We hire out class sets of small programmable quadcopters to schools, for indoor lessons. Sets come back weekly with knocked and worn units, so we want an aircraft that takes rough handling and is quick to repair.

1. Volume is 3,000 aircraft a year. We aim to pay €80 each with battery, tooling spread over three years.
2. Ready to fly, it must drop into a tray pocket 195 x 195 mm and 50 mm deep, with nothing folded or removed.
3. It should weigh 87 g ready to fly and hover for 13 minutes on a charge, drawing 18 W from a battery of 3.7 V nominal.
4. It must lift 20 g of our add-on modules. They are 25.4 mm square, take up to 300 mA at 3.3 V, and plug in by 2 x 7 square pins of 0.64 mm at 2.54 mm pitch.
5. It must hold its place indoors without markers, send live video, and keep its control link across a 20 m hall.
6. Pupils write its programs. Whatever a program does, a blocked propeller must lose power within 0.5 s, and there must be a way to switch the motors off on the aircraft.
7. The propellers must be shielded on the sides that meet walls and people. A level push of 25 N on the shielding must not bring it into the blades.
8. Pupils change the battery without tools. It must not go in the wrong way, and they must never handle a bare cell.
9. Our technician must be able to replace a propeller, its shielding or a motor with hand tools and no soldering.
10. It charges in our racks within 4 hours, from Micro-B USB leads that give 5 V and up to 1.5 A.
11. Lesson data goes on microSD cards (11 x 1 mm across), changed from outside.

# The design

**What a rotor has to lift**

I expect about 99 g ready to fly, so each of four rotors carries 25 g in hover and 30 g with the modules. Steering needs more on top. The other load cases are the 25 N push on the shielding and an upward knock, as when a guard lands on a desk edge. I take 10 N for that.

**Motors that the price allows**

Brushless motors last longer, but each needs a three-phase controller with six switches. A brushed motor needs one. At €80 I take four brushed coreless motors, 8.5 x 20 mm with a 1 mm shaft, and drive the propellers directly. The price is brush wear, so a motor must be easy to change.

The propeller needs about 1.2 mN m at 20,200 rpm in hover. With modules that becomes 1.2 x 119/99 = 1.44 mN m, above the 1.2 mN m that I rate the motor for, so flying with them needs a motor rated higher. The motor gives 1.75 mN m at 29,500 rpm on 3.7 V. At full throttle the propeller asks for 1.2 x (26.5/20.2)² = 2.1 mN m at 26,500 rpm, where the motor's curve meets it. I estimate 42 g of thrust per rotor there, and 34 g when only 3.2 V reaches the motor. The shaft runs in the motor's own bushes, which carry that 0.4 N of thrust.

The propeller is 68 mm across. A 75 mm one would also fit, but for the same lift its torque rises by a tenth. Shaft power falls from 2.5 to 2.3 W, while heat in the winding rises from 1.8 to 2.1 W. Nothing is gained and the motor runs hotter. Neighbouring propellers turn opposite ways so that their torques cancel. Dots mark the clockwise ones and their arms.

**Shielding without closed rings**

The shafts stand 85 mm apart. Closed rings of 90.4 mm would collide at that pitch. At 91 mm they would fit the tray, at about 181 mm overall, but would add some 7 g of band. I use arcs of 148 degrees on the outer sides, each on two spokes. The aircraft then measures 175.4 mm square.

Each spoke is solid ABS, 3 mm wide and 4.4 mm high. A 25 N push at the band's top edge acts 10 mm above the spoke's middle and curls it upward by 250 x 27.6² / (2 x 2,200 x 21.3) = 2.0 mm at the blade tip, where the gap is 2.4 mm. A hollow spoke would use up that gap.

The guard's collar presses over the motor pod, two pips click into dimples, and a forked lug straddles the arm's rib so that the guard can't turn. Front and rear lugs differ in height, which makes two kinds of guard.

**One frame from nose to motor pods**

Bolted arms could be replaced singly, but they add screws, joints and mass. Body, arms and pods are one PC-ABS moulding. A 10 N upward knock on a guard puts about 650 N mm into the arm near the body. A flat plate 2 mm thick and 13.7 mm wide would see 71 MPa, above the roughly 50 MPa that PC-ABS stands. A rib therefore brings the arm to 5.7 mm above its plate's underside. With the cheeks for the leads below, the stress falls to about 650 x 4.0 / 76 = 34 MPa. That doesn't show that the aircraft survives rough handling, so drops on a hard floor are to be tested.

In each pod, four fingers grip the can by crush ribs 0.08 mm tight on diameter, and its steel rim stops on a ledge. Propeller wash enters through the collar, runs down between the fingers and leaves by a hole in the soft foot. I estimate 75 °C at the can with modules aboard.

**Sensors below, battery above**

The flow camera and rangefinder must see the floor, and the module port must face up. A battery under the board would block the sensors, and one loaded from above would have to come out past the modules. So the board lies at the bottom with most of its parts facing down, a deck covers it, and the battery slides in over the deck from the tail. The port stands ahead of the battery, under a lid that lifts off. An adapter lid will carry the modules.

The board is clamped at six posts to keep its resonance above the rotors' speed. In the nose, foam behind the camera presses the video module against a copper angle, which takes its 1 W into the board. The antenna sticks to the right cheek above the deck, with no metal behind it.

**A battery for pupils' hands**

The 1.1 Ah pouch is closed in a glued case of flame-retardant ABS. The plate under it has edges that run beneath lips on the bay's rails, and side springs hold it with about 9 N. The lid's tail opening is too narrow for those edges if the pack is upside down. A ridge on the pack's tail, 3 mm high, meets the lid if that end goes in first. A ridge of 0.6 mm would do for the thumbnail, but it would pass through the air outlet, which is open to 1.75 mm above the pack. The turned pack would then slide part of the way in, and a hard push could bend the contact blades. Three blades make the connection, so there are no wires to pull. At full throttle each motor draws 2.9 A and the board up to 0.7 A, so the pack gives 4 x 2.9 + 0.7 = 12.3 A. The cell's 15 C rating allows 16.5 A, but the connector is rated for 12 A, and a full cell drives still more through it. Header and socket must be changed for a pair with a higher rating.

**Stopping in spite of the program**

At full throttle a blocked motor draws 3.2 / 0.55 = 5.8 A even on a low cell. A fixed trip at 3.9 A would catch that, but not a motor blocked with less than 3.9 x 0.55 = 2.1 V across it on average. So each motor's comparator judges current against that voltage. A blocked motor draws 1 / 0.55 = 1.8 A per volt at any throttle, or about 1.4 with a hot winding. A turning one makes 2.1 V of its own at full throttle and draws (3.7 - 2.1) / 0.55 = 2.9 A, which is 0.8 A per volt, and in hover 1.8 / 2.6 = 0.7. Above 1.2 A per volt the comparator trips the power latch, within 0.2 s, without the program. A motor starting toward hover draws as much until it nears 11,000 rpm. I estimate 0.04 s for that, with 2.7 mN m to spin up 90 g mm² of rotor and propeller, and about as long at full throttle, where the limit is 16,000 rpm, so the comparator waits 0.1 s before it trips. The tail button works the same latch.

**Fifty-four thousand mouldings a year**

Each aircraft has 18 moulded pieces, so eleven injection moulds pay where printing would not. Upright walls get draft, and the deck and belly cover are 0.9 mm thick. Slides are kept to the frame's lens hole and card slot and the lid's hooks. Feet are TPE and propellers PA6. The copper angle is laser cut and bent, and foam pads are die cut.

**Wires, assembly and repair**

Motor leads leave the bottom of the can, click into a groove under the arm, and end in plugs on the board. Everything along that way is open from below.

Motors go into the frame first, then feet, nose camera and antenna. The board follows from below and the video module from above. Then come plugs, button, belly cover with six screws, lid, guards, propellers and battery.

To change a motor, the technician takes off propeller, guard, foot and belly cover, unplugs the leads, and draws the can out by the 2.7 mm that stands above the fingers.

**Check against the brief**

1. Price: not costed. Parts, assembly and eleven moulds spread over 9,000 aircraft must be added up before release. Brushed motors, direct drive, a one-piece frame and snap fits serve it.
2. Tray: met, at 175.4 x 175.4 x 43 mm in a pocket of 195 x 195 x 50 mm. The cages in 7 make it about 181 mm square, and their tops must stay within the 7 mm left above.
3. Mass: missed, at about 99 g. Bought parts take about 47 g; the excess lies in walls thick enough to mould and in solid spokes. Power: missed, at about 21 W. Flight time: missed, since 4.1 Wh lasts 60 x 4.1 / 21 = 11.7 minutes down to an empty cell, and about 10 with a reserve. A cell 30% larger would add 6 g and about 9% to the power, and still fall short. The closed rings in 7 make it about 106 g, 23 W and 9 minutes, before longer arms, the cages' other bars and any heavier motors. Would you accept that with a spare battery each, though two charged in turn take 2 x 2.4 = 4.8 hours plus taper against your 4, or pay more for brushless motors?
4. Modules: not yet met. Full thrust is 168/119 = 1.4 times the weight with 3.7 V at the motors, but only 1.14 times at 3.2 V, which leaves little for steering, so the stronger motors in 7 are needed here too. The port suits the pins and gives 300 mA. The adapter lid, which the model lacks, is still to be designed, with room for the modules between the cages in 7 and with this lid's tail opening, which keeps a turned battery out.
5. Holding place, video and the 20 m link: to be tested.
6. Cut-off: 0.2 s by design, to be tested. The trip at 1.2 A per volt lies between a turning motor's 0.8 and a blocked one's 1.4 to 1.8. The test matters most at the lowest throttle, where the comparator has little to measure, with a program that pulses the motors, and in starts, which must not trip it. The button is provided.
7. Push: to be tested, since the sum leaves out the give of collar and arm. The weak direction is upward, where 10 N brings a spoke to the blades, so the cages need deeper spokes. Shielding: missed. The blades are open from above, and to fingers through the gaps between the guards, where a hand reaches for the tail button. Each guard must become a cage that a pupil's finger can't enter from any side, on a frame with its shafts 91 mm apart. The closed rings alone cut thrust at 3.2 V to 136/126 = 1.08 times the weight with modules, so stronger motors must be worked out too.
8. Battery: met for tools and for the enclosed cell. Wrong way in: met with the lid on. An upside-down pack is refused, since its plate is 34 mm wide and the opening about 32.5 mm at that height, and one pushed in tail first stops at the lid's opening, where its ridge overlaps the lid by 3 - 1.75 = 1.25 mm. Without a lid nothing stops a turned pack before the contact blades, so the lid goes on before the battery. Nothing enforces that order, so this stays open until the bay has its own stop for a turned pack.
9. Repair: no soldering is needed. The propeller comes off with about 30 N, but a tight bore may need 70 N and a small lever, so this is to be tested, as are pulling off a guard and drawing out a motor that went in with about 50 N.
10. Charging: 1.1 Ah at 0.45 A takes 2.4 hours plus the final taper, to be tested. With 0.7 A for the board, the lead gives 1.15 A.
11. Card: met, by a 12 x 2 mm slot in the right flank for the 11 x 1 mm card, which stands 1.5 mm out for the fingernail.

**Fingers near the blades**

The model that follows doesn't have the cages with their wider frame and motors. They hold up its release, because without them pupils could get hurt.

design.py (build123d, millimetres) builds the pieces and their assembly, and ends with product, the parts list, where each made piece names the folder of its shop programs. Its other words: bodies: what moves as one, the first standing still; joins: how the copies of a body hold; joints: a tree, each at 0 in the pose drawn; stops: copies that meet at the end of a range; followers: pushed along until they touch; cables: drawn only; order: each copy with the way it comes from, and how far; show: about six seconds of the product at work; yearly: how many are made in a year; spec: the ratings, loads, sizes and flows of such a product; drives: what moves each axis; tools: tool points with their payload; balances: it walks, flies, swims or balances; tolerances: datums, sizes and fits that matter, by piece. Part 1 of 2:

FILE: design.py
"""EDU.ARD Mini V2, a programmable teaching quadcopter. The nose points to -y; +x is the aircraft's left side."""

from functools import cache
from math import cos, radians, sin, tan

from build123d import *


DRAFT = 0.6  # upright walls, pods and collars lean so that they leave the mould
LEAN = tan(radians(DRAFT))
BOSS_DRAFT = 1
SHUT = 4  # draft where one mould half shuts on the other
SKIN, WEB = 0.9, 1.1  # floors and covers; ribs at their roots
LOW = (Align.CENTER, Align.CENTER, Align.MIN)
HIGH = (Align.CENTER, Align.CENTER, Align.MAX)
SIDES = (-1, 1)
UP, DOWN, AFT, FORWARD = [0, 0, 1], [0, 0, -1], [0, 1, 0], [0, -1, 0]

# Rotors: name: (side, end, blade angle, hand); hand 1 turns anticlockwise seen from above.
# Neighbours have opposite hands, so that their torques cancel.
SHAFT_PITCH = 85
ROTORS = {"front right": (-1, -1, 132, 1), "rear left": (1, 1, 132, 1), "front left": (1, -1, 46, -1), "rear right": (-1, 1, 42, -1)}

# Body: the left half of its plan, from nose to tail
NOSE = [(7.7, -44.5), (12.8, -39.5), (18.2, -37.5)]
CHEEK, SHOULDER, WAIST, HIP, HAUNCH = (22.8, -26.8), (25.7, -15), (21.8, 0), (23.9, 11.8), (22, 27.5)
TAIL_CORNER, TAIL = (18.4, 38.2), (0, 32.6)
CORNER_R = 1.0
BELLY_Z = 10.5
WALL = 1.1  # at its free edges
ARCH = (-3, 30.3, 252)  # top edge of the wall: y and z of its summit, radius
LENS_Z, LENS_HOLE = 19.6, 8.6
CARD_SLOT = (12, 2)  # takes a microSD card, 11 x 1
USB_NOTCH, USB_TOP, USB_SILL = 8.8, 16.6, 13.3  # for a USB Micro-B socket
DECK_Z = 18.8  # underside of the deck between board and battery
DECK_TOP = DECK_Z + SKIN
BULKHEAD_Y, NOSE_FLOOR = -34.7, BELLY_Z + WALL  # rear face of the wall behind the nose room, and that room's floor
PORT_WINDOW, BLADE_WINDOW = (22.6, 8.1), (9, 3.8)
DECK_VENT, DECK_VENT_AT = (9, 34), (10.3, 3)
TAIL_RIB_YS, TAIL_RIB_H = (26.5, 29), 1.4  # under the deck, just clear of the board
TAIL_PAD_Y, TAIL_PAD_W = 27, 5.5
NOSE_VENT, NOSE_VENT_Y, NOSE_VENTS = (1.5, 3.8), -38, 7  # under the video module
NAIL_NOTCH = (9, 0.9)  # in the left wall, under the lid's edge
POST_D, POST_SHOULDER, POST_PILOT = 3.5, 5.2, 1.3
POSTS = [(s * x, y) for x, y in ((14.5, -31), (18.3, -9.7), (14.5, 26.5)) for s in SIDES]  # on six the board rings at 750 Hz, the rotors turn at 500 at most

# Battery bay. Lips on the rails hold the pack down, and two side springs, bent 1.1 %, hold it in with 9 N besides the contacts' grip
RAIL_T, RAIL_H, RAIL_REAR = 1.6, 2.1, (15, 27)
RAIL_LIP, RAIL_LIP_YS, RAIL_LIP_RAMP = 5, (-16, 20), (2, 0.4)
DETENT_ROOT, DETENT_Y, DETENT_H, DETENT_LAND = -6, 7, 0.8, 0.4
DETENT_HOLD, DETENT_LEAD = 50, 25  # angles of the tooth's front and rear to the pack's way
PLUG_PLAY, PLUG_COLLAR_H = 0.15, 6  # the collar backs the battery header and stops the pack

# Arms, by end of the body: angle off the cross axis, and length from the shaft to the outside of the wall
ARMS = {-1: (35, 24.7), 1: (41, 26.3)}
ARM_Z, ARM_T, ARM_TIP, ARM_FLARE, ARM_LONG = 14.6, 2, 10, 5, 35
RIB_T, RIB_TOP, RIB_BLEND = 2.2, 20.3, 2
KEEL_Z, GROOVE_W = 13, 1  # the motor leads lie one on the other between two cheeks under the arm
LEAD_BARB, LEAD_BARB_XS = (2, 0.17, 0.7), (10, 21)  # length, height and foot of the barbs that they click past
DOT_D, DOT_H, ARM_DOT, DOT_ROW = 1.2, 0.4, (12, 3.1), 2  # dots under the clockwise propellers and under their arms

# Pod, foot and motor. Four fingers hold the can by crush ribs, and the wash runs down between them and out of the foot:
# with the payload the can reaches 75 C.
POD_D, POD_Z, POD_TOP, POD_LEAN = 13, 9.2, 24.2, tan(radians(0.9))
POD_BORE, LEDGE_D = 10.6, 7.4  # the ledge lies under the can's steel rim
SLEEVE_D, SLEEVE_TOP = 11, 32.6
FINGER_BORE, CHANNEL_W, CRUSH_W = 8.6, 3.6, 1.2
SEAT_D, SEAT_H = 8.42, 1.2  # the ribs grip on two bands, and a motor goes in with about 50 N
CATCH_D, CATCH_Z = 2.2, 26.4  # dimples for the collar's pips
FOOT_TIP, FOOT_CONE = 4.6, 3.6
SPIGOT_D, SPIGOT_RING, SPIGOT_H, FOOT_BORE, FOOT_VENT, FOOT_KEY_TOP = 10.8, 11.1, 3.2, 9.2, 3, 13.2
MOTOR_D, MOTOR_L, MOTOR_TOP = 8.5, 20, 35.3
MOTOR_NOSE, SHAFT_D, SHAFT_OUT = 3, 1, 5
BRUSH_CAP = (7.6, 0.4)  # diameter, and how deep it lies in the can
MOTOR_Z = MOTOR_TOP - MOTOR_L
LEAD_D, LEAD_R, LEAD_TURN = 0.8, 2.6, 75  # and its bend into the plug

# Propeller. Blade rows: radius, leading edge (y, z), trailing edge (y, z), thickness; z from the hub's underside
PROP_D = 68
HUB_D, HUB_Z, HUB_H, HUB_DOME, HUB_TIP, HUB_DIMPLE = 4.4, 36, 7, 3, 2, (1, 1.2)
HUB_BORE, HUB_GRIP, HUB_RELIEF = 0.97, 2.6, 1.1  # as moulded; the PA6 is conditioned before it is fitted, and then goes on and off with 30 N
HUB_BORE_BAND = [-0.05, 0.01]
HUB_DEPTH = MOTOR_TOP + SHAFT_OUT - HUB_Z  # the shaft's end stops on the bore's flat floor, so that the hub stays clear of the motor
CAMBER = 0.04
BLADE_EDGE = 0.3  # a land that the melt can fill
AEROFOIL = [(0, 0), (0.08, 0.7), (0.3, 1), (0.7, 0.7), (1, 0)]  # share of the chord from the leading edge, and of the swell from land to full thickness
BLADE = [
    (1.2, (1.1, 2.8), (-1.1, 1.2), 1.1),
    (3.5, (2.1, 2.9), (-2.0, 0.8), 1.1),
    (6.5, (3.2, 3.2), (-3.2, 0.5), 1.1),
    (10.5, (3.9, 3.4), (-3.8, 0.8), 1.0),
    (15, (3.9, 3.2), (-3.6, 1.2), 0.8),
    (20.5, (3.4, 2.9), (-2.9, 1.7), 0.7),
    (26, (2.8, 2.6), (-2.3, 1.9), 0.6),
    (30.5, (2.1, 2.3), (-1.8, 1.9), 0.6),
    (32.7, (1.2, 2.2), (-1.6, 1.9), 0.6),
    (PROP_D / 2, (-0.2, 2.0), (-1.4, 1.9), 0.6),
]

# Guard. Lugs: top, reach, where the fork begins, bottom of the fork
GUARD_R, GUARD_T, GUARD_Z, GUARD_H, GUARD_ARC, BAND_DRAFT = 45.2, 3, 36.8, 5.2, 148, 1
COLLAR_D, COLLAR_TOP, COLLAR_HOLE, COLLAR_R = 12.8, 34.2, 10.2, 0.5
COLLAR_GRIP, PIP_H = 0.05, 0.15
SPOKE_ANGLE, SPOKE_W, SPOKE_H, SPOKE_KNEE, SPOKE_RISE, SPOKE_HEEL = 45, 3, 4.4, 30.5, 37.9, 35.2
SPOKE_FLARE, HEEL_R = 0.7, 1.2
BAND_CORE = (1.1, 4.2)  # width and depth of a groove from below; the spokes are solid, so that a bump doesn't curl them into the blades
LUG_W, LUG_R, LUG_EDGE_R, LUG_BLEND, FORK_GAP = 6, 2, 0.6, 3, RIB_T + 0.2
LUGS = {-1: (COLLAR_TOP, 11.6, 8, 17.2), 1: (27.3, 12.1, 9, 18.8)}

# Lid
LID_T, LID_Z = 1.5, 26
CREST, CREST_W = (12, 34.2, 244), 36.4  # y and z of its summit, radius; width
LID_RIB_X, LIP_H, SIDE_LIP, OUTLET = 13.5, 1.5, 14, (24, 1.5)  # warm air leaves over the pack
HOOK_X, HOOK_YS, HOOK_W, HOOK_T, HOOK_TIP = 21, (-17, 17), 8, 1.3, 16.6
BARB, BARB_SLOPE = 0.8, tan(radians(40))
BARB_Z = DECK_Z - (BARB - 0.05) * BARB_SLOPE
KEEPER_X = 8.5

# Battery pack: a closed hood on a plate whose edges are its runners
PACK_W, PACK_H, PACK_FRONT, PACK_REAR, PACK_WALL, PACK_FLOOR, PACK_PLAY = 32, 10.2, -20, 38.3, 0.9, 1, 0.25
RUNNER, RUNNER_LEAD, PACK_LEAD, PACK_GRIP = 1, 1.8, 0.6, (14, 1.6, 3)  # the grip stands higher than the lid's outlet
CELL, PROTECTION, TAB_X, TAB_T = (29, 50, 7.5), (28.6, 1, 7.5), 9, 0.2
PACK_SOCKET, BLADE_PITCH, CONTACT, SOCKET_TAIL = (10, 3.8, 7), 3, (0.5, 3.4, 4), (1.2, 1.8)
BATTERY_PLUG = (11, 4, 10)
CELL_Y, PROTECTION_Y = PACK_REAR - PACK_WALL - 0.4 - CELL[1], PACK_FRONT + PACK_SOCKET[1]
RAIL_X = PACK_W / 2 + RUNNER + PACK_PLAY
BAY_TOP = DECK_TOP + PACK_H + PACK_PLAY
CONTACT_Z = DECK_TOP + 4

# Flight board, its parts toward the belly; places are the aircraft's x and y
BOARD_Z, BOARD_T, BOARD_W, BOARD_FRONT, BOARD_REAR, BOARD_R = 16.4, 0.8, 38, -34.4, 30.6, 3.5
BOARD_TOP = BOARD_Z + BOARD_T
EDGE_TAB, LEAD_NOTCH, LEAD_NOTCH_X = (1.2, 14.6), (2, 3.2), 9.8  # a tab on each edge brings USB and card socket to the wall
POST_Z, POST_HOLE, EAR_D = BOARD_Z - 1.6, POST_D + 0.2, 6.4
PORT_AT, PORT_PITCH, PORT_PINS, PORT_H, PIN_HOLE = (0, -29.1), 2.54, 7, 8.5, 1.0  # 2 x 7 socket for 0.64 mm square pins
BATTERY_PLUG_AT, BATTERY_PIN_HOLE = (0, PACK_FRONT - 0.2 - BATTERY_PLUG[1] / 2), 1.5
SOCKET_X, SOCKET_YS, SOCKET_L, SOCKET_H, SOCKET_PITCH = 15.4, {-1: -22, 1: 17.2}, 4.5, 1.6, 1.2  # Molex Pico-EZmate
VIDEO_SOCKET_AT = (8.6, -19.6)
FLOW_AT, FLOW, FLOW_LENS = (0, -11.5), (8, 8, 2.4), (5, 2)
RANGER_AT, RANGER_WINDOW = (7.4, -11.5), (5, 7.5)
BARO_AT, BARO_FOAM, BARO_SEAT = (8.6, 26.3), (5, 5, 2.5), 2.3
SWITCH_AT, SWITCH, PLUNGER, SWITCH_TRAVEL = (0, 28), (4.2, 2.8, 1.4), (2.5, 0.75, 0.8), 0.2  # pressed from the side
CARD_AT, CARD_SOCKET, CARD_WAY = (-13.6, 0), (11.4, 12, 1.4), (11.2, 0.9)  # a card stands 1.5 out of the wall, for the fingernail
LAMP_AT = (4.4, 28.8)  # green on the left, red on the right, behind the button's flange
RADIO_AT, RADIO_JACK = (0, 15), (-6.1, 19.5)
USB_X, USB_LEGS = 17.45, [(1.3, 3.5, 0.5, 1.15), (-1.4, 2.5, 0.85, 0.55)]  # legs of the Micro-B socket: outward, sideways, and their slots

# Antenna, on the right cheek above the deck, where no metal lies behind it
ANTENNA, ANTENNA_AT, ANTENNA_TURN = (15, 6, 0.3), (-21.6, -25, 24.6), 17.5
COAX_D, COAX_HOLE, COAX_HOLE_AT, COAX_Z = 0.8, 3.2, (-19.9, -24.7), 12.4

# Belly cover, and the clear button in the tail
FLOOR_TOP = BELLY_Z + SKIN
COVER_PLAY, GATE_GAP = 0.2, 0.5
BOSS_D, HEAD_ROOM, HEAD_Z = 5.7, 3.7, POST_Z - 1.4
VENT, VENT_PITCH, VENT_COUNT, VENT_Y = (1.5, 22), 3.2, 6, 8
BUTTON, BUTTON_FLANGE, BUTTON_Z = (7, 3.4, 1.9), (10.4, 2.3, 1.2), 15.6  # width, height and depth
BUTTON_R = 0.6
BUTTON_GAP = 0.3  # idle travel, so that no stack of tolerances holds the switch pressed
BUTTON_Y = SWITCH_AT[1] + SWITCH[1] / 2 + PLUNGER[1] + BUTTON_GAP + BUTTON_FLANGE[2]
SCREW_D, SCREW_L, SCREW_HEAD = 1.7, 5, (3.2, 1.4)

# Nose camera and video module
LENS_D, LENS_OUT = 7.6, 1.2
CAMERA, CAMERA_Y = (8.5, 4), -39.1  # side and depth of the holder, y of its back
CAMERA_PAD, PAD_SQUEEZE = (7, 7, 2.5), 0.8
VIDEO, VIDEO_CAN, VIDEO_PLAY = (24, 0.8, 14), (20, 2, 10.4), 0.3
VIDEO_BACK = CAMERA_Y + CAMERA_PAD[2] - PAD_SQUEEZE + VIDEO_CAN[1] + VIDEO[1]
BRIDGE_W, BRIDGE_H, BRIDGE_FOOT, BRIDGE_T = 16, 7.6, 2.6, 0.3  # leads the module's 1 W into the board's ground planes, which keeps it at 60 C


def shaft_at(side, end, z=0):
    return (side * SHAFT_PITCH / 2, end * SHAFT_PITCH / 2, z)


def arm_plane(side, end, z=0):
    """On the shaft, with x along the arm toward the body."""
    angle = radians(ARMS[end][0])
    return Plane(shaft_at(side, end, z), x_dir=(-side * cos(angle), -end * sin(angle), 0), z_dir=(0, 0, 1))


def arm_planes(z=0):
    return [arm_plane(side, end, z) for side, end, *_ in ROTORS.values()]


def level(z):
    return Plane.XY.offset(z)


def body_plan(inset=0):
    """The body's outline, moved inward by inset."""
    flip = lambda p: (-p[0], p[1])
    with BuildSketch() as plan:
        with BuildLine():
            Polyline(*map(flip, NOSE[::-1]), *NOSE)
            for arc in ((NOSE[-1], CHEEK, SHOULDER), (SHOULDER, WAIST, HIP), (HIP, HAUNCH, TAIL_CORNER)):
                ThreePointArc(*arc)
                ThreePointArc(*map(flip, arc))
            ThreePointArc(TAIL_CORNER, TAIL, flip(TAIL_CORNER))
        make_face()
        if inset:
            offset(amount=-inset, kind=Kind.INTERSECTION)
        fillet(plan.vertices(), CORNER_R if inset < WALL / 2 else CORNER_R / 2)
    return plan.face()


def drafted(face, z, to, taper=DRAFT):
    """A prism that is widest at z and narrows toward to."""
    with BuildPart() as prism:
        extrude(Pos(0, 0, z) * face, amount=to - z, dir=(0, 0, 1))
        draft(prism.faces() - prism.faces().filter_by(Plane.XY), level(z), taper if to > z else -taper)
    return prism.part


def under_arc(y, z, radius, width=200):
    """All that lies under an arc along the body whose summit is at y, z."""
    with BuildPart() as drum:
        with BuildSketch(Plane.YZ):
            with Locations((y, z - radius)):
                Circle(radius)
            with Locations((y, z)):
                Rectangle(140, 100, mode=Mode.INTERSECT)
        extrude(amount=width / 2, both=True)
    return drum.part


def ahead_of(y):
    return Solid.make_box(300, 150, 200, Plane((-150, y - 150, -100)))


@cache
def upper_room():
    """Open at the top: the nose room down to its floor, and all above the deck."""
    with BuildPart() as room:
        add(drafted(body_plan(WALL + LEAN * (ARCH[1] - ARM_Z) - 0.15), ARCH[1] + 1, NOSE_FLOOR))
        with BuildSketch(level(DECK_TOP)):
            with Locations((0, BULKHEAD_Y - SKIN)):
                Rectangle(80, 80, align=(Align.CENTER, Align.MIN))
        extrude(amount=-DECK_TOP, taper=-DRAFT, mode=Mode.SUBTRACT)
    return room.part


@cache
def lower_room():
    """Open at the bottom: the board's room under the deck."""
    with BuildPart() as room:
        add(drafted(body_plan(WALL), BELLY_Z, DECK_Z))
        with BuildSketch(level(BELLY_Z)):
            with Locations((0, BULKHEAD_Y)):
                Rectangle(80, 40, align=(Align.CENTER, Align.MAX))
        extrude(amount=DECK_TOP, taper=-DRAFT, mode=Mode.SUBTRACT)
    return room.part


def notch(width, z, to, plane, reach):
    """An opening with shut-off draft, widest at z, from the plane along its normal."""
    narrow = width - 2 * abs(to - z) * tan(radians(SHUT))
    with BuildPart() as bar:
        with BuildSketch(plane):
            Polygon((-width / 2, z), (width / 2, z), (narrow / 2, to), (-narrow / 2, to), align=None)
        extrude(amount=reach, dir=plane.z_dir)
    return bar.part


def usb_notch(reach=6):
    return notch(USB_NOTCH + 1, BELLY_Z - 1, USB_TOP, Plane.YZ.offset(WAIST[0] - 3), reach)


def button_notch(reach=4):
    top = BUTTON_Z + BUTTON[1] / 2 + COVER_PLAY
    with BuildPart() as opening:
        add(notch(BUTTON[0] + 2 * (COVER_PLAY + (top - BELLY_Z) * tan(radians(SHUT))), BELLY_Z, top, Plane.XZ.offset(-BOARD_REAR - reach), reach))
        fillet(opening.edges().group_by(Axis.Z)[-1].filter_by(Axis.Y), BUTTON_R + COVER_PLAY)
    return opening.part


def video_notch():
    """Where the video module stands in the bulkhead."""
    width = VIDEO[0] + 2 * (COVER_PLAY + (DECK_TOP - NOSE_FLOOR) * tan(radians(SHUT)))
    return notch(width, DECK_TOP, NOSE_FLOOR, Plane.XZ.offset(-VIDEO_BACK - VIDEO_PLAY), 2)


def bay_notch():
    """Where the pack passes the lid's tail, too narrow for the runners of one that is upside down; over it, the air's outlet."""
    tail = Plane.XZ.offset(-TAIL_CORNER[1] - 4)
    with BuildPart() as opening:
        add(notch(PACK_W + 2 * PACK_PLAY + 0.6, LID_Z - 1, BAY_TOP, tail, 12))
        add(notch(OUTLET[0], BAY_TOP, BAY_TOP + OUTLET[1], tail, 12))
    return opening.part


def lens_hole(reach=4):
    return Solid.make_cylinder(LENS_HOLE / 2, reach, Plane((0, NOSE[0][1] + 2, LENS_Z), z_dir=(0, -1, 0)))


def card_slot(reach=6):
    with BuildPart() as slot:
        with BuildSketch(Plane.YZ.offset(3 - WAIST[0])):
            with Locations((0, ARM_Z + CARD_SLOT[1] / 2)):
                RectangleRounded(*CARD_SLOT, 0.4)
        extrude(amount=-reach)
    return slot.part


def pod():
    with BuildPart() as part:
        with BuildSketch(Plane.XZ) as profile:
            r = POD_D / 2
            Polygon((0, POD_Z), (r - POD_LEAN * (ARM_Z - POD_Z), POD_Z), (r, ARM_Z), (r - POD_LEAN * (POD_TOP - ARM_Z), POD_TOP),
                    (SLEEVE_D / 2, POD_TOP), (SLEEVE_D / 2 - LEAN * (SLEEVE_TOP - POD_TOP), SLEEVE_TOP), (0, SLEEVE_TOP), align=None)
            chamfer(profile.vertices().group_by(Axis.Y)[-1].sort_by(Axis.X)[-1], 0.2)
            chamfer(profile.vertices().group_by(Axis.Y)[0].sort_by(Axis.X)[-1], 0.2)
        revolve(axis=Axis.Z)
    return part.part


def catch():
    """Two flat cones across the sleeve: the collar's pips, or the dimples that take them."""
    wall = SLEEVE_D / 2 - LEAN * (CATCH_Z - POD_TOP)
    with BuildPart() as cones:
        with Locations(*[Location((0, side * (wall - PIP_H), CATCH_Z), (-90 * side, 0, 0)) for side in SIDES]):
            Cone(CATCH_D / 2 - 0.6, CATCH_D / 2 + 0.6, 0.6, align=LOW)
    return cones.part


def pod_room():
    # The foot's socket, the ledge that the motor stops on, the fingers with their crush ribs, and the air channels between them
    bore, ledge = POD_BORE / 2 - LEAN * 5, MOTOR_Z - SKIN
    with BuildPart() as channels:
        with BuildSketch(Plane.XZ):
            mouth = bore + LEAN * (POD_TOP - MOTOR_Z)
            Polygon((0, ledge), (bore, ledge), (bore, MOTOR_Z), (mouth, POD_TOP), (POD_D / 2, POD_TOP), (POD_D / 2, SLEEVE_TOP), (0, SLEEVE_TOP), align=None)
        revolve(axis=Axis.Z)
        with BuildSketch(level(ledge)):
            for turn in (-45, 45):
                Rectangle(POD_D + 1, CHANNEL_W, rotation=turn)
        extrude(amount=SLEEVE_TOP - ledge, taper=-DRAFT, mode=Mode.INTERSECT)
    with BuildPart() as part:
        with BuildSketch(Plane.XZ):
            Polygon((0, POD_Z), (POD_BORE / 2 + 0.2, POD_Z), (POD_BORE / 2, POD_Z + 0.3), (bore, ledge), (LEDGE_D / 2, ledge), (LEDGE_D / 2, MOTOR_Z),
                    (FINGER_BORE / 2, MOTOR_Z), (FINGER_BORE / 2 + LEAN * (SLEEVE_TOP - MOTOR_Z), SLEEVE_TOP), (0, SLEEVE_TOP), align=None)
        revolve(axis=Axis.Z)
        with BuildSketch(level(MOTOR_Z)):
            for turn in (0, 90):
                Rectangle(POD_BORE, CRUSH_W, rotation=turn)
        extrude(amount=SLEEVE_TOP - MOTOR_Z, taper=DRAFT, mode=Mode.SUBTRACT)
        with BuildSketch(Plane.XZ):
            seat, low, high = SEAT_D / 2, MOTOR_Z + SEAT_H, SLEEVE_TOP - 0.8 - SEAT_H
            Polygon((0, MOTOR_Z), (seat, MOTOR_Z), (seat, low), (seat + LEAN * (high - low - 0.5), high - 0.5), (seat, high), (seat, high + SEAT_H),
                    (MOTOR_D / 2 + 0.3, SLEEVE_TOP), (0, SLEEVE_TOP), align=None)
        revolve(axis=Axis.Z)
        add(channels.part)
    return part.part


def lead_groove(end):
    """The leads' way: out of the pod, along the arm and through the wall."""
    with BuildPart() as groove:
        with BuildSketch(level(MOTOR_Z)):
            Rectangle(ARMS[end][1] + 3, GROOVE_W, align=(Align.MIN, Align.CENTER))
        extrude(amount=POD_Z - MOTOR_Z, taper=-DRAFT)
        length, height, foot = LEAD_BARB
        for x in LEAD_BARB_XS:
            with BuildSketch(Plane.YZ.offset(x)):
                with Locations((GROOVE_W / 2 + 0.03, KEEL_Z)):
                    Polygon((0, 0), (0, foot), (-height, foot / 2), align=None)
                mirror(about=Plane.YZ)
            extrude(amount=length / 2, both=True, mode=Mode.SUBTRACT)
    return groove.part


def arm_plate(end):
    with BuildPart() as plate:
        with BuildSketch():
            root = ARM_TIP / 2 + ARM_LONG * tan(radians(ARM_FLARE))
            Polygon((0, -ARM_TIP / 2), (ARM_LONG, -root), (ARM_LONG, root), (0, ARM_TIP / 2), align=None)
        extrude(amount=ARM_T, taper=2)
        fillet(plate.edges().group_by(Axis.Z)[-1].sort_by(SortBy.LENGTH)[-2:], 0.6)
        # pockets from below, beside the leads' groove
        with BuildSketch():
            start, stop, rim = POD_D / 2 + 0.5, ARMS[end][1] - 3.5, 1.2
            wide = lambda x: ARM_TIP / 2 + x * tan(radians(ARM_FLARE)) - rim
            Polygon((start, GROOVE_W / 2 + WEB), (stop, GROOVE_W / 2 + WEB), (stop, wide(stop)), (start, wide(start)), align=None)
            mirror(about=Plane.XZ)
        extrude(amount=ARM_T - WEB, dir=(0, 0, 1), mode=Mode.SUBTRACT)
    return plate.part


def rib_plan():
    """The four ribs, blended into the body's wall."""
    with BuildSketch() as plan:
        add(body_plan(0.2))
        corners = plan.vertices()
        with Locations(*[p.location for p in arm_planes()]):
            Rectangle(ARM_LONG, RIB_T, align=(Align.MIN, Align.CENTER))
        fillet([v for v in plan.vertices() if abs(v.X) < SHOULDER[0] and min(v.distance_to(c) for c in corners) > 0.01], RIB_BLEND)
    return plan.face()


def detent_tooth(relief=0):
    """The left one, in plan; with relief at its rear it is the notch in the pack's runner."""
    tip = RAIL_X - PACK_PLAY - DETENT_H
    front, rear = DETENT_Y - DETENT_LAND / 2, DETENT_Y + DETENT_LAND / 2 + relief
    hold, lead = ((RAIL_X - tip) / tan(radians(angle)) for angle in (DETENT_HOLD, DETENT_LEAD))
    with BuildSketch() as tooth:
        Polygon((RAIL_X, front - hold), (RAIL_X, rear + lead), (tip, rear), (tip, front), align=None)
    return tooth.face()


def lip_windows():
    """Steel rises through these to form the undersides of the rails' lips."""
    with BuildSketch() as windows:
        with Locations(*[(RAIL_X, y) for y in RAIL_LIP_YS]):
            Rectangle(RUNNER + 0.5, RAIL_LIP + 1.2, align=(Align.MAX, Align.CENTER))
        mirror(about=Plane.YZ)
    return windows.faces()


def antenna_plane():
    turn = radians(ANTENNA_TURN)
    return Plane(ANTENNA_AT, x_dir=(-sin(turn), cos(turn), 0), z_dir=(cos(turn), sin(turn), LEAN))


@cache
def make_frame():
    with BuildPart() as frame:
        # body, arms and pods
        add(drafted(body_plan(), ARM_Z, ARCH[1] + 1))
        add(under_arc(*ARCH), mode=Mode.INTERSECT)
        add(drafted(body_plan(), ARM_Z, BELLY_Z))
        add(drafted(rib_plan(), ARM_Z + ARM_T / 2, RIB_TOP))
        for end in ARMS:
            with Locations(*[arm_plane(side, end, ARM_Z).location for side in SIDES]):
                add(arm_plate(end))
                Box(ARMS[end][1] + SKIN, GROOVE_W + 2 * SKIN + 0.1, ARM_Z - KEEL_Z, align=(Align.MIN, Align.CENTER, Align.MAX))
        with Locations(*[p.location for p in arm_planes()]):
            add(pod())
            add([pod_room(), catch()], mode=Mode.SUBTRACT)
        add([upper_room(), lower_room()], mode=Mode.SUBTRACT)
        for side, end, _, hand in ROTORS.values():
            add(arm_plane(side, end) * lead_groove(end), mode=Mode.SUBTRACT)
            if hand < 0:
                with Locations(arm_plane(side, end, ARM_Z + ARM_T - WEB).from_local_coords(ARM_DOT)):
                    Cylinder(DOT_D / 2, DOT_H, align=HIGH)

        # openings in the walls, and the antenna's pad
        add([lens_hole(), card_slot(), usb_notch(), button_notch(), video_notch()], mode=Mode.SUBTRACT)
        add(notch(2 * RAIL_X + 1.4, DECK_TOP + 9, DECK_TOP, Plane.XZ.offset(-TAIL_CORNER[1] - 2), 11), mode=Mode.SUBTRACT)
        add(notch(NAIL_NOTCH[0], ARCH[1] + 0.1, ARCH[1] - NAIL_NOTCH[1], Plane.YZ.offset(WAIST[0] - 3), 6), mode=Mode.SUBTRACT)
        with BuildSketch(antenna_plane()):
            with Locations((0, ANTENNA[1] / 2 + 0.3)):
                Rectangle(ANTENNA[0] + 0.6, ANTENNA_AT[2] + ANTENNA[1] / 2 - DECK_Z, align=(Align.CENTER, Align.MAX))
        extrude(amount=-SKIN)

        # windows in the deck
        plug_w, plug_l = (size + 2 * PLUG_PLAY for size in BATTERY_PLUG[:2])
        tooth_end = detent_tooth().bounding_box().max.Y
        with BuildSketch(level(DECK_Z)):
            with Locations((0, VIDEO_BACK + VIDEO_PLAY)):
                Rectangle(*PORT_WINDOW, align=(Align.CENTER, Align.MIN))
            with Locations(BATTERY_PLUG_AT):
                Rectangle(plug_w, plug_l)
            with Locations((0, PACK_FRONT)):
                RectangleRounded(BLADE_WINDOW[0], 2 * BLADE_WINDOW[1], 0.5)
            with Locations(*[(s * DECK_VENT_AT[0], DECK_VENT_AT[1]) for s in SIDES]):
                RectangleRounded(*DECK_VENT, 2)
            with Locations(*[(s * RAIL_X, DETENT_ROOT) for s in SIDES]):
                Rectangle(2 * (RAIL_T + DETENT_H + PACK_PLAY), tooth_end + WEB - DETENT_ROOT, align=(Align.CENTER, Align.MIN))
            with Locations(*[(s * (HOOK_X + 0.05 + RAIL_X + RAIL_T) / 2, y) for s in SIDES for y in HOOK_YS]):
                Rectangle(HOOK_X + 0.05 - RAIL_X - RAIL_T, HOOK_W + 0.6)
            with Locations(COAX_HOLE_AT):
                Circle(COAX_HOLE / 2)
        extrude(amount=SKIN, taper=-BOSS_DRAFT, mode=Mode.SUBTRACT)
        extrude([Pos(0, 0, DECK_Z) * window for window in lip_windows()], amount=SKIN, dir=UP, mode=Mode.SUBTRACT)

        # battery rails with their lips and detent springs, and the collar round the header
        with BuildPart(mode=Mode.PRIVATE) as rail:
            with BuildSketch(level(DECK_Z)):
                with Locations((RAIL_X, PACK_FRONT)):
                    Rectangle(RAIL_T, tooth_end - PACK_FRONT, align=Align.MIN)
                add(detent_tooth())
                with Locations((RAIL_X, 0)):
                    start, stop = RAIL_REAR
                    Polygon((0, start), (RAIL_T, start), (RAIL_T, stop), (0.5, stop), (0, stop - 2), align=None)
            extrude(amount=SKIN + RAIL_H)
            with BuildSketch(Plane.YZ.offset(RAIL_X)):
                under, (run, rise), half = PACK_FLOOR + COVER_PLAY, RAIL_LIP_RAMP, RAIL_LIP / 2
                with Locations(*[(y, DECK_TOP) for y in RAIL_LIP_YS]):
                    Polygon((-half, under), (half - run, under), (half, under + rise), (half, RAIL_H), (-half, RAIL_H), align=None)
            extrude(amount=-RUNNER)
            mirror(about=Plane.YZ)
        add(rail.part)
        with BuildSketch(mode=Mode.PRIVATE) as collar:
            with Locations((0, PACK_FRONT)):
                depth = PACK_FRONT - BATTERY_PLUG_AT[1] + plug_l / 2
                Rectangle(plug_w + 2 * WEB, depth + WEB, align=(Align.CENTER, Align.MAX))
                Rectangle(plug_w, depth, align=(Align.CENTER, Align.MAX), mode=Mode.SUBTRACT)
        add(drafted(collar.face(), DECK_TOP, DECK_TOP + PLUG_COLLAR_H))

        # pads tie the rear posts to the walls, and two ribs between them carry the rear arms' bending past the button's notch
        with BuildPart(mode=Mode.PRIVATE) as ribs:
            with BuildSketch(level(DECK_Z)):
                with Locations(*[(0, y) for y in TAIL_RIB_YS]):
                    Rectangle(2 * SHOULDER[0], WEB)
                with Locations((POSTS[-1][0], TAIL_PAD_Y)):
                    Rectangle(SHOULDER[0] - POSTS[-1][0], TAIL_PAD_W, align=(Align.MIN, Align.CENTER))
                mirror(about=Plane.YZ)
            extrude(amount=-TAIL_RIB_H, taper=DRAFT)
            add(drafted(body_plan(WALL / 2), BELLY_Z, DECK_TOP), mode=Mode.INTERSECT)
        add(ribs.part)

        # posts: the board lies on their shoulders, and their ends pass through it into the belly cover's bosses
        with Locations(*[(*p, DECK_Z) for p in POSTS]):
            Cone(POST_SHOULDER / 2, POST_SHOULDER / 2 + 0.05, DECK_Z - BOARD_TOP, align=HIGH)
            Cone(POST_D / 2 - 0.03, POST_D / 2 + 0.05, DECK_Z - POST_Z, align=HIGH)
        chamfer([e for e in frame.edges().filter_by(GeomType.CIRCLE) if abs(e.arc_center.Z - POST_Z) < 0.01 and e.radius < POST_D], 0.3)
        with Locations(*[(*p, POST_Z) for p in POSTS]):
            Cone(POST_PILOT / 2 + 0.05, POST_PILOT / 2 - 0.05, HEAD_Z + SCREW_L + 0.5 - POST_Z, align=LOW, mode=Mode.SUBTRACT)

        # vents in the nose's floor, and the camera's cradle
        with BuildSketch(level(BELLY_Z)):
            with Locations((0, NOSE_VENT_Y)):
                with GridLocations(VENT_PITCH, 0, NOSE_VENTS, 1):
                    SlotOverall(NOSE_VENT[1], NOSE_VENT[0], rotation=90)
        extrude(amount=WALL, mode=Mode.SUBTRACT)
        cradle_y = CAMERA_Y - CAMERA[1] / 2
        with BuildSketch(level(NOSE_FLOOR)):
            with Locations((0, cradle_y)):
                Rectangle(CAMERA[0] + 4, WEB)
        extrude(amount=DECK_Z - NOSE_FLOOR, taper=DRAFT)
        add(notch(CAMERA[0] + 0.8, DECK_TOP, LENS_Z - CAMERA[0] / 2, Plane.XZ.offset(-cradle_y - WEB), 2 * WEB), mode=Mode.SUBTRACT)
    return frame.part


def crest(inset=0):
    """The lid's raised middle: one section swept along an arc."""
    y, z, radius = CREST
    half, deep = CREST_W / 2 - 1.3 * inset, 12
    axis = Axis((0, y, z - radius), (1, 0, 0))
    with BuildPart() as ridge:
        with BuildSketch(Plane.XZ.offset(-y)) as section:
            Polygon((-half - 0.2, z - deep), (half + 0.2, z - deep), (half, z - inset), (-half, z - inset), align=None)
            if not inset:
                fillet(section.vertices().group_by(Axis.Y)[-1], 0.5)
        revolve(section.sketch.rotate(axis, -9), axis, 24)
    return ridge.part


@cache
def lid_room():
    with BuildPart() as room:
        add(drafted(body_plan(WALL + 0.3), LID_Z, CREST[1]))
        add(crest(SKIN), mode=Mode.INTERSECT)
    return room.part


def hook(side):
    # Hangs from the lid through a window of the deck. Its barb slopes, takes up the play, and lets go when the lid's edge is lifted with 8 N
    with BuildPart() as arm:
        with BuildSketch(level(ARCH[1] + 0.5)):
            with Locations((side * (HOOK_X + 0.1 - HOOK_T / 2), 0)):
                Rectangle(HOOK_T, HOOK_W + 0.25)
        extrude(amount=HOOK_TIP - ARCH[1] - 0.5, taper=DRAFT)
        with BuildSketch(Plane.XZ):
            barb = (-0.5, HOOK_TIP), (-0.2, HOOK_TIP), (BARB, BARB_Z - 0.3), (BARB, BARB_Z), (-0.5, BARB_Z + (BARB + 0.5) * BARB_SLOPE)
            Polygon(*[(side * (HOOK_X + x), z) for x, z in barb], align=None)
        extrude(amount=HOOK_W / 2 - 0.2, both=True)
    return arm.part


@cache
def make_lid():
    with BuildPart() as top:
        add(under_arc(ARCH[0], ARCH[1] + LID_T, ARCH[2] + LID_T))
        add(crest())
    with BuildPart() as lid:
        add(drafted(body_plan(LEAN * (LID_Z - ARM_Z)), LID_Z, CREST[1] + 1))
        add(top.part, mode=Mode.INTERSECT)
        add([under_arc(*ARCH), lid_room(), bay_notch()], mode=Mode.SUBTRACT)

        # hooks, and lips that stand inside the walls at the nose and at the waist
        for side in SIDES:
            with Locations(*[(0, y) for y in HOOK_YS]):
                add(hook(side))
        nose_z = ARCH[1] - (NOSE[0][1] - ARCH[0]) ** 2 / (2 * ARCH[2])
        with Locations((0, NOSE[0][1] + WALL + 0.3 + SKIN / 2, nose_z - LIP_H)):
            Box(2 * NOSE[0][0] - 2, SKIN, LIP_H + LID_T / 2, align=LOW)
        with BuildSketch(level(ARCH[1] - LIP_H)):
            add(body_plan(WALL + COVER_PLAY))
            add(body_plan(WALL + COVER_PLAY + SKIN), mode=Mode.SUBTRACT)
            Rectangle(2 * SHOULDER[0], SIDE_LIP, mode=Mode.INTERSECT)
        extrude(amount=LIP_H + LID_T / 2, dir=(0, 0, 1))

        # ribs: two guide the pack from the tail on, four across stiffen the hooks' roots, two stand over the video module
        with BuildPart(mode=Mode.PRIVATE) as ribs:
            with BuildSketch(level(CREST[1])):
                with Locations(*[(s * LID_RIB_X, HOOK_YS[0]) for s in SIDES]):
                    Rectangle(WEB - 0.1, TAIL_CORNER[1] - HOOK_YS[0], align=(Align.CENTER, Align.MIN))
            extrude(amount=BAY_TOP - CREST[1], taper=DRAFT)
            with BuildSketch(level(CREST[1])):
                with Locations(*[(0, y + s * HOOK_W / 4) for s in SIDES for y in HOOK_YS]):
                    Rectangle(CREST_W, WEB - 0.1)
            extrude(amount=BAY_TOP + 0.2 - CREST[1], taper=DRAFT)
            with BuildSketch(level(CREST[1])):
                with Locations(*[(s * KEEPER_X, VIDEO_BACK - VIDEO[1] / 2) for s in SIDES]):
                    Rectangle(WEB, 4 * VIDEO[1])
            extrude(amount=NOSE_FLOOR + VIDEO[2] + PACK_PLAY - CREST[1], taper=DRAFT)
            add(crest(SKIN / 2), mode=Mode.INTERSECT)
            add(drafted(body_plan(WALL / 2), FLOOR_TOP, CREST[1]), mode=Mode.INTERSECT)
        add(ribs.part)
    return lid.part


def lug(end):
    """Reaches down from the collar and straddles the arm's rib, so that the guard can't turn."""
    top, reach, fork, bottom = LUGS[end]
    seat, gap = RIB_TOP + 0.3, FORK_GAP / 2
    with BuildPart() as part:
        with BuildSketch(mode=Mode.PRIVATE) as plan:
            Rectangle(reach, LUG_W, align=(Align.MAX, Align.CENTER))
        add(drafted(plan.face(), POD_TOP, top))
        fillet(part.edges().group_by(Axis.Z)[-1].sort_by(Axis.X)[0], LUG_R)
        fillet(part.edges().group_by(Axis.Z)[-1].filter_by(Axis.X), LUG_EDGE_R)
        add(drafted(plan.face().fillet_2d(LUG_EDGE_R + 0.1, plan.vertices().group_by(Axis.X)[0]), POD_TOP, bottom))
        with BuildSketch(mode=Mode.PRIVATE) as blend:
            Circle(COLLAR_D / 2 - 0.1)
            Rectangle(reach - LUG_R, LUG_W - 0.2, align=(Align.MAX, Align.CENTER))
            fillet(blend.vertices().filter_by_position(Axis.X, -COLLAR_D / 2, 0), LUG_BLEND)
        add(drafted(blend.face(), POD_TOP, top - LUG_EDGE_R))
        with BuildSketch(Plane.XZ):
            Polygon((0, bottom), (0, seat), (0.1 - fork, seat), (-fork, bottom), align=None)
        extrude(amount=LUG_W, both=True, mode=Mode.SUBTRACT)
        with BuildSketch(Plane.YZ):
            half = [(gap + 0.4, bottom), (gap + 0.04, bottom + 0.5), (gap, seat + 0.1)]
            Polygon(*half, *[(-y, z) for y, z in half[::-1]], align=None)
        extrude(amount=-reach, mode=Mode.SUBTRACT)
        with Locations((0, 0, POD_TOP)):
            Cone(POD_D / 2 + 0.25, POD_D / 2 + 0.1, POD_TOP - bottom, align=HIGH, mode=Mode.SUBTRACT)
        # cored from below
        with BuildSketch(level(seat)):
            with Locations((1.3 - reach, 0)):
                Rectangle(reach - 1.3 - COLLAR_D / 2 - 0.05, FORK_GAP - 0.2, align=(Align.MIN, Align.CENTER))
        extrude(amount=top - 1.8 - seat, taper=DRAFT, mode=Mode.SUBTRACT)
    return part.part


def spoke():
    """Runs level under the blades, then climbs to the band and ends in a heel under it."""
    under, inner = COLLAR_TOP - SPOKE_H, GUARD_R - GUARD_T
    with BuildSketch() as plan:
        w, flare = SPOKE_W / 2, SPOKE_FLARE
        half = [(4.5, w + 1.6), (COLLAR_D / 2 + 0.4, w), (inner - 0.7, w), (inner + 0.3, w + flare), (GUARD_R - 0.15, w + flare)]
        Polygon(*[(x, -y) for x, y in half], *half[::-1], align=None)
        fillet([v for v in plan.vertices() if abs(abs(v.Y) - w) < 0.01], 2)
    with BuildPart() as part:
        with BuildSketch(Plane.XZ):
            Polygon((0, under), (SPOKE_KNEE + 0.8, under), (GUARD_R, SPOKE_HEEL), (GUARD_R, SPOKE_RISE), (inner + 0.2, SPOKE_RISE),
                    (SPOKE_KNEE, COLLAR_TOP), (0, COLLAR_TOP), align=None)
        extrude(amount=2 * SPOKE_W, both=True)
        add(drafted(plan.face(), under, SPOKE_RISE), mode=Mode.INTERSECT)
        with BuildSketch(Plane.YZ.offset(inner + 0.3)):
            with Locations((w + flare - 0.08, GUARD_Z)):
                Rectangle(HEEL_R, HEEL_R, align=(Align.MIN, Align.MAX))
                with Locations((HEEL_R, -HEEL_R)):
                    Circle(HEEL_R, mode=Mode.SUBTRACT)
            mirror(about=Plane.YZ)
        extrude(amount=GUARD_T - 0.5)
    return part.part


def guard(end):
    """On the shaft's axis, with the middle of its arc toward +x."""
    with BuildPart() as part:
        with BuildSketch(Plane.XZ) as band:
            inner, lean = GUARD_R - GUARD_T, tan(radians(BAND_DRAFT)) * GUARD_H
            Polygon((inner, GUARD_Z), (GUARD_R, GUARD_Z), (GUARD_R - lean, GUARD_Z + GUARD_H), (inner + lean, GUARD_Z + GUARD_H), align=None)
            fillet(band.vertices().group_by(Axis.Y)[-1], 0.4)
        revolve(axis=Axis.Z)
        with BuildSketch(level(GUARD_Z)):
            edge = Vector(2 * GUARD_R, 0).rotate(Axis.Z, GUARD_ARC / 2)
            Polygon((0, 0), (edge.X, -edge.Y), (2 * GUARD_R, 0), (edge.X, edge.Y), align=None)
        extrude(amount=GUARD_H, taper=DRAFT, mode=Mode.INTERSECT)
        heel, tip = 5.5, GUARD_ARC / 2 - 2.5  # degrees left solid at the spokes and at the ends
        for start, stop in ((-tip, -SPOKE_ANGLE - heel), (heel - SPOKE_ANGLE, SPOKE_ANGLE - heel), (SPOKE_ANGLE + heel, tip)):
            with BuildSketch(mode=Mode.PRIVATE) as groove:
                SlotArc(Edge.make_circle(GUARD_R - GUARD_T / 2, start_angle=start, end_angle=stop), BAND_CORE[0])
            add(drafted(groove.face(), GUARD_Z, GUARD_Z + BAND_CORE[1], BAND_DRAFT), mode=Mode.SUBTRACT)
        with PolarLocations(0, 2, -SPOKE_ANGLE, 4 * SPOKE_ANGLE):
            add(spoke())
        with BuildSketch(Plane.XZ) as collar:
            Polygon((0, POD_TOP), (COLLAR_D / 2, POD_TOP), (COLLAR_D / 2 - LEAN * (COLLAR_TOP - POD_TOP), COLLAR_TOP), (0, COLLAR_TOP), align=None)
            fillet(collar.vertices().group_by(Axis.Y)[-1].sort_by(Axis.X)[-1], COLLAR_R)
        revolve(axis=Axis.Z)
        add(lug(end))
        # the hole that lets the wash in round the motor; under it the seat, which draws the pod's fingers onto the can
        with BuildSketch(Plane.XZ):
            seat, hole = (SLEEVE_D - COLLAR_GRIP) / 2, COLLAR_HOLE / 2
            roof = SLEEVE_TOP + 0.4
            Polygon((0, POD_TOP), (seat + 0.2, POD_TOP), (seat - LEAN * 0.6, POD_TOP + 0.6), (seat - LEAN * (roof - POD_TOP), roof), (hole, roof),
                    (hole, COLLAR_TOP - 0.2), (hole + 0.2, COLLAR_TOP), (0, COLLAR_TOP), align=None)
        revolve(axis=Axis.Z, mode=Mode.SUBTRACT)
        add(catch())
    return part.part


@cache
def make_front_guard():
    return guard(-1)


@cache
def make_rear_guard():
    return guard(1)


@cache
def make_foot():
    with BuildPart() as foot:
        with BuildSketch(Plane.XZ) as profile:
            r, top, bore = POD_D / 2 - POD_LEAN * (ARM_Z - POD_Z), POD_Z + SPIGOT_H, FOOT_BORE / 2
            Polygon((FOOT_VENT / 2, 0), (FOOT_TIP / 2, 0), (r - LEAN * (POD_Z - FOOT_CONE), FOOT_CONE), (r, POD_Z), (SPIGOT_D / 2, POD_Z), (SPIGOT_D / 2, top - 1.5),
                    (SPIGOT_RING / 2, top - 1.1), (SPIGOT_D / 2 - 0.3, top), (bore, top), (bore - 0.1, FOOT_CONE + 0.1), (FOOT_VENT / 2, 1.3), align=None)
            fillet([v for v in profile.vertices() if v.X > FOOT_TIP / 2 - 0.1 and v.Y < FOOT_CONE + 0.05], 1.8)
        revolve(axis=Axis.Z)
        # a key that shuts the pod's slot under the leads
        with BuildSketch(level(POD_Z)):
            with Locations((bore + 0.2, 0)):
                Rectangle(r - bore - 0.3, GROOVE_W, align=(Align.MIN, Align.CENTER))
        extrude(amount=FOOT_KEY_TOP - POD_Z, taper=DRAFT)
    return foot.part


def blade_middle(lead, trail, share=0.5):
    """A point of a section's camber line, at a share of the chord from the leading edge."""
    rise = 4 * share * (1 - share) * CAMBER * (lead[0] - trail[0])
    return Vector(lead) * (1 - share) + Vector(trail) * share + Vector(0, rise)


def propeller(hand):
    with BuildPart() as blade:
        for r, lead, trail, thick in BLADE:
            with BuildSketch(Plane.YZ.offset(r)):
                with BuildLine():
                    camber = [(blade_middle(lead, trail, share), BLADE_EDGE + swell * (thick - BLADE_EDGE)) for share, swell in AEROFOIL]
                    under, over = ([(hand * p.X, p.Y + way * t / 2) for p, t in camber] for way in SIDES)
                    Spline(*under)
                    Spline(*over)
                    for end in (0, -1):
                        Line(under[end], over[end])
                make_face()
        loft()
    with BuildPart() as prop:
        with BuildSketch(Plane.XZ):
            with BuildLine():
                r = HUB_D / 2
                Polyline((HUB_TIP / 2, HUB_H), (0, HUB_H), (0, 0), (r, 0), (r, HUB_H - HUB_DOME))
                TangentArc((r, HUB_H - HUB_DOME), (HUB_TIP / 2, HUB_H), tangent=(0, 1))
            make_face()
        revolve(axis=Axis.Z)
        with PolarLocations(0, 2):
            add(blade.part)
        Cylinder(HUB_BORE / 2, HUB_DEPTH, align=LOW, mode=Mode.SUBTRACT)
        Cone(HUB_RELIEF / 2 + 0.1, HUB_RELIEF / 2, HUB_DEPTH - HUB_GRIP - 0.2, align=LOW, mode=Mode.SUBTRACT)
        with Locations((0, 0, HUB_DEPTH - HUB_GRIP)):
            Cone(HUB_RELIEF / 2, HUB_BORE / 2, 0.2, align=HIGH, mode=Mode.SUBTRACT)
        Cone(HUB_RELIEF / 2 + 0.35, HUB_RELIEF / 2, 0.35, align=LOW, mode=Mode.SUBTRACT)
        with Locations((0, 0, HUB_H)):
            Cylinder(HUB_DIMPLE[0] / 2, HUB_DIMPLE[1], align=HIGH, mode=Mode.SUBTRACT)
        if hand < 0:
            r, lead, trail, thick = BLADE[DOT_ROW]
            with Locations((0, 0, blade_middle(lead, trail).Y)):
                with PolarLocations(r, 2):
                    Cylinder(DOT_D / 2, thick / 2 + DOT_H, align=HIGH)
    return prop.part


@cache
def make_propeller_ccw():
    return propeller(1)


@cache
def make_propeller_cw():
    return propeller(-1)


def make_motor_can():
    with BuildPart() as can:
        Cylinder(MOTOR_D / 2, MOTOR_L, align=HIGH)
        fillet(can.edges().group_by(Axis.Z)[-1], 0.4)
        with Locations((0, 0, -MOTOR_L)):
            Cylinder(BRUSH_CAP[0] / 2, BRUSH_CAP[1], align=LOW, mode=Mode.SUBTRACT)
        Cylinder(MOTOR_NOSE / 2, 0.4, align=LOW)
        with Locations((0, 0, 0.4)):
            Hole(SHAFT_D / 2 + 0.03, MOTOR_L - 1.5)
    return can.part


def make_motor_shaft():
    with BuildPart() as shaft:
        with Locations((0, 0, SHAFT_OUT)):
            Cylinder(SHAFT_D / 2, SHAFT_OUT + MOTOR_L - 3, align=HIGH)
        chamfer(shaft.edges().group_by(Axis.Z)[-1], 0.1)
    return shaft.part


def make_camera_holder():
    """Its back lies on z = 0, and it looks along +z."""
    with BuildPart() as holder:
        Box(CAMERA[0], CAMERA[0], CAMERA[1], align=LOW)
        fillet(holder.edges().filter_by(Axis.Z), 0.6)
    return holder.part


def make_camera_lens():
    with BuildPart() as lens:
        with Locations((0, 0, CAMERA[1])):
            Cylinder(LENS_D / 2, CAMERA_Y - CAMERA[1] - NOSE[0][1] + LENS_OUT, align=LOW)
        fillet(lens.edges().group_by(Axis.Z)[-1], 0.7)
    return lens.part


def make_camera_pad():
    with BuildPart() as pad:
        with BuildSketch():
            RectangleRounded(*CAMERA_PAD[:2], 1)
        extrude(amount=CAMERA_PAD[2])
    return pad.part


def make_video_module():
    # Stands on z = 0 with the bare back of its board on y = 0
    front = (Align.CENTER, Align.MAX, Align.MIN)
    with BuildPart() as module:
        Box(*VIDEO, align=front)
        with Locations((0, -VIDEO[1], 0.6)):
            Box(*VIDEO_CAN, align=front)
        with Locations((0, -VIDEO[1], VIDEO[2] - 2.6)):
            Box(10, 1, 2, align=front)  # socket for the camera's flex
    return module.part


def make_heat_bridge():
    # A copper angle: its foot is soldered on the board's ground, and the camera's pad presses the video module on its back, with paste between
    with BuildPart() as bridge:
        with BuildSketch(Plane.YZ) as section:
            t = BRIDGE_T
            Polygon((0, 0), (BRIDGE_FOOT, 0), (BRIDGE_FOOT, t), (t, t), (t, BRIDGE_H), (0, BRIDGE_H), align=None)
            for corner, radius in (((0, 0), 2 * t), ((t, t), t)):
                fillet(section.vertices().sort_by_distance(corner)[0], radius)
        extrude(amount=BRIDGE_W / 2, both=True)
    return bridge.part

@cache
def make_belly_cover():
    # Shuts the board's room and clamps the board on its posts
    with BuildPart() as cover:
        with BuildSketch(level(BELLY_Z)):
            add(body_plan(WALL + COVER_PLAY))
            with Locations((0, BULKHEAD_Y + GATE_GAP)):
                Rectangle(80, 40, align=(Align.CENTER, Align.MAX), mode=Mode.SUBTRACT)
        extrude(amount=SKIN, dir=(0, 0, 1))

        # tongues that shut the wall's notches under the USB socket and under the button
        with BuildPart(mode=Mode.PRIVATE) as tongues:
            with BuildSketch(level(BELLY_Z)):
                with Locations((WAIST[0] - 0.7, 0)):
                    Rectangle(2, USB_NOTCH + 0.4)
            extrude(amount=USB_SILL - BELLY_Z, taper=SHUT)
            with BuildSketch(level(BELLY_Z)):
                with Locations((0, BUTTON_Y)):
                    Rectangle(BUTTON[0] + 0.9, 2.4)
            extrude(amount=BUTTON_Z - BUTTON[1] / 2 - COVER_PLAY - BELLY_Z, taper=SHUT)
            add(drafted(body_plan(0.1), BELLY_Z, ARM_Z), mode=Mode.INTERSECT)
        add(tongues.part)

        # screw bosses, whose rims press the board round the posts, and the seat of the barometer's foam
        with Locations(*[(*p, FLOOR_TOP) for p in POSTS]):
            Cone(BOSS_D / 2 + 0.06, BOSS_D / 2, BOARD_Z - FLOOR_TOP, align=LOW)
        with Locations(*[(*p, BELLY_Z) for p in POSTS]):
            Cone(HEAD_ROOM / 2 + 0.05, HEAD_ROOM / 2, HEAD_Z - BELLY_Z, align=LOW, mode=Mode.SUBTRACT)
            Cylinder(SCREW_D / 2 + 0.2, POST_Z, align=LOW, mode=Mode.SUBTRACT)
        with Locations(*[(*p, POST_Z - COVER_PLAY) for p in POSTS]):
            Cone(POST_HOLE / 2, POST_HOLE / 2 + 0.1, BOARD_Z - POST_Z + COVER_PLAY, align=LOW, mode=Mode.SUBTRACT)
        with BuildSketch(level(FLOOR_TOP)):
            with Locations(BARO_AT):
                Circle(BARO_FOAM[0] / 2 - 0.5)
                Circle(BARO_FOAM[0] / 2 - 0.5 - SKIN, mode=Mode.SUBTRACT)
        extrude(amount=BARO_SEAT)

        # vents, and open windows for flow camera and rangefinder
        with BuildSketch(level(BELLY_Z)):
            with Locations((0, VENT_Y)):
                with GridLocations(VENT_PITCH, 0, VENT_COUNT, 1):
                    SlotOverall(VENT[1], VENT[0], rotation=90)
            with Locations(FLOW_AT):
                Circle(FLOW_LENS[0] / 2 + 0.5)
            with Locations(RANGER_AT):
                RectangleRounded(*RANGER_WINDOW, 1.5)
        extrude(amount=SKIN, mode=Mode.SUBTRACT)
    return cover.part


def make_button():
    # Looks along +z, and its flange, which also takes in the lamps' light, bears on z = 0
    with BuildPart() as button:
        with BuildSketch():
            RectangleRounded(*BUTTON[:2], BUTTON_R)
        extrude(amount=BUTTON[2])
        chamfer(button.edges().group_by(Axis.Z)[-1], 0.3)
        with Locations((0, BUTTON[1] / 2)):
            Box(*BUTTON_FLANGE, align=(Align.CENTER, Align.MAX, Align.MAX))
    return button.part


def make_barometer_foam():
    # Squeezed by a third on the barometer; its open cells keep the propellers' wash off
    with BuildPart() as foam:
        with BuildSketch():
            RectangleRounded(*BARO_FOAM[:2], 1)
        extrude(amount=BARO_FOAM[2])
    return foam.part


def make_antenna():
    with BuildPart() as film:
        with BuildSketch():
            RectangleRounded(*ANTENNA[:2], 0.5)
        extrude(amount=ANTENNA[2])
    return film.part


def make_cover_screw():
    with BuildPart() as screw:
        Cylinder(SCREW_HEAD[0] / 2, SCREW_HEAD[1], align=LOW)
        fillet(screw.edges().group_by(Axis.Z)[-1], 0.6)
        Cylinder(SCREW_D / 2, SCREW_L, align=HIGH)
        chamfer(screw.edges().group_by(Axis.Z)[0], 0.6)
        with Locations((0, 0, SCREW_HEAD[1])):
            for turn in (0, 90):
                Box(1.7, 0.4, 0.8, rotation=(0, 0, turn), align=HIGH, mode=Mode.SUBTRACT)
    return screw.part


def board_plan():
    # Seen from the side of its parts, so that x is turned round
    with BuildSketch() as plan:
        with Locations((0, BOARD_FRONT)):
            RectangleRounded(BOARD_W, BOARD_REAR - BOARD_FRONT, BOARD_R, align=(Align.CENTER, Align.MIN))
        RectangleRounded(BOARD_W + 2 * EDGE_TAB[0], EDGE_TAB[1], 0.5)
        with Locations(*POSTS):
            Circle(EAR_D / 2)
        with Locations((-LEAD_NOTCH_X, BOARD_FRONT)):
            SlotOverall(LEAD_NOTCH[1], LEAD_NOTCH[0], rotation=90, mode=Mode.SUBTRACT)
        fillet([v for v in plan.vertices() if abs(abs(v.X) - BOARD_W / 2) < 0.01 and abs(v.Y) < EDGE_TAB[1]], 0.6)
    return plan.face()


def port_pins():
    return [((k - (PORT_PINS - 1) / 2) * PORT_PITCH, s * PORT_PITCH / 2) for k in range(PORT_PINS) for s in SIDES]


def blade_places():
    return [(k * BLADE_PITCH, 0) for k in (-1, 0, 1)]


def make_flight_board():
    with BuildPart() as board:
        extrude(board_plan(), amount=BOARD_T, dir=(0, 0, 1))
        with Locations(*POSTS):
            Hole(POST_HOLE / 2)
        with Locations(PORT_AT):
            with Locations(*port_pins()):
                Hole(PIN_HOLE / 2)
        with Locations(BATTERY_PLUG_AT):
            with Locations(*blade_places()):
                Hole(BATTERY_PIN_HOLE / 2)
        with BuildSketch():
            for out, aside, across, along in USB_LEGS:
                with Locations(*[(-USB_X - out, s * aside) for s in SIDES]):
                    SlotOverall(max(across, along), min(across, along), rotation=90 * (across > along))
        extrude(amount=BOARD_T, mode=Mode.SUBTRACT)
    return board.part


def make_expansion_socket():
    with BuildPart() as socket:
        Box(PORT_PINS * PORT_PITCH, 5, PORT_H, align=LOW)
        with Locations(*port_pins()):
            Box(0.6, 0.3, 2.4, align=HIGH)
        with Locations(*[(*p, PORT_H) for p in port_pins()]):
            Box(0.9, 0.9, 6.5, align=HIGH, mode=Mode.SUBTRACT)
    return socket.part


def make_battery_header():
    """Plus, thermistor and minus, on three blades that point to the tail."""
    with BuildPart() as header:
        Box(*BATTERY_PLUG, align=LOW)
        chamfer(header.edges().group_by(Axis.Z)[-1], 0.5)
        with Locations(*blade_places()):
            Cylinder(BATTERY_PIN_HOLE / 2 - 0.15, 2.2, align=HIGH)
            with Locations((0, BATTERY_PLUG[1] / 2, CONTACT_Z - BOARD_TOP)):
                Box(*CONTACT, align=(Align.CENTER, Align.MIN, Align.CENTER))
    return header.part


def wire_socket(poles):
    """Molex Pico-EZmate: the plug snaps in from +z, and its wires leave toward -y."""
    width = (poles - 1) * SOCKET_PITCH + 3
    with BuildPart() as socket:
        Box(width, SOCKET_L, SOCKET_H, align=LOW)
        with Locations((0, -0.8, 0.3)):
            Box(width - 1.2, SOCKET_L, SOCKET_H, align=LOW, mode=Mode.SUBTRACT)
    return socket.part


def wire_plug(poles):
    with BuildPart() as plug:
        with Locations((0, -0.55, 0.3)):
            Box((poles - 1) * SOCKET_PITCH + 1.8, SOCKET_L - 0.5, SOCKET_H - 0.3, align=LOW)
    return plug.part


def make_motor_socket():
    return wire_socket(2)


def make_motor_plug():
    return wire_plug(2)


def make_video_socket():
    return wire_socket(4)


def make_video_plug():
    return wire_plug(4)


def make_card_socket():
    """Takes a microSD card from +x."""
    with BuildPart() as socket:
        Box(*CARD_SOCKET, align=LOW)
        with Locations((0.8, 0, 0.35)):
            Box(CARD_SOCKET[0], *CARD_WAY, align=LOW, mode=Mode.SUBTRACT)
    return socket.part


def make_flow_camera():
    with BuildPart() as module:
        Box(*FLOW, align=LOW)
        with Locations((0, 0, FLOW[2])):
            Cylinder(FLOW_LENS[0] / 2, FLOW_LENS[1], align=LOW)
        with Locations((0, 0, FLOW[2] + FLOW_LENS[1])):
            Cone(0.8, 1.6, 0.6, align=HIGH, mode=Mode.SUBTRACT)
    return module.part
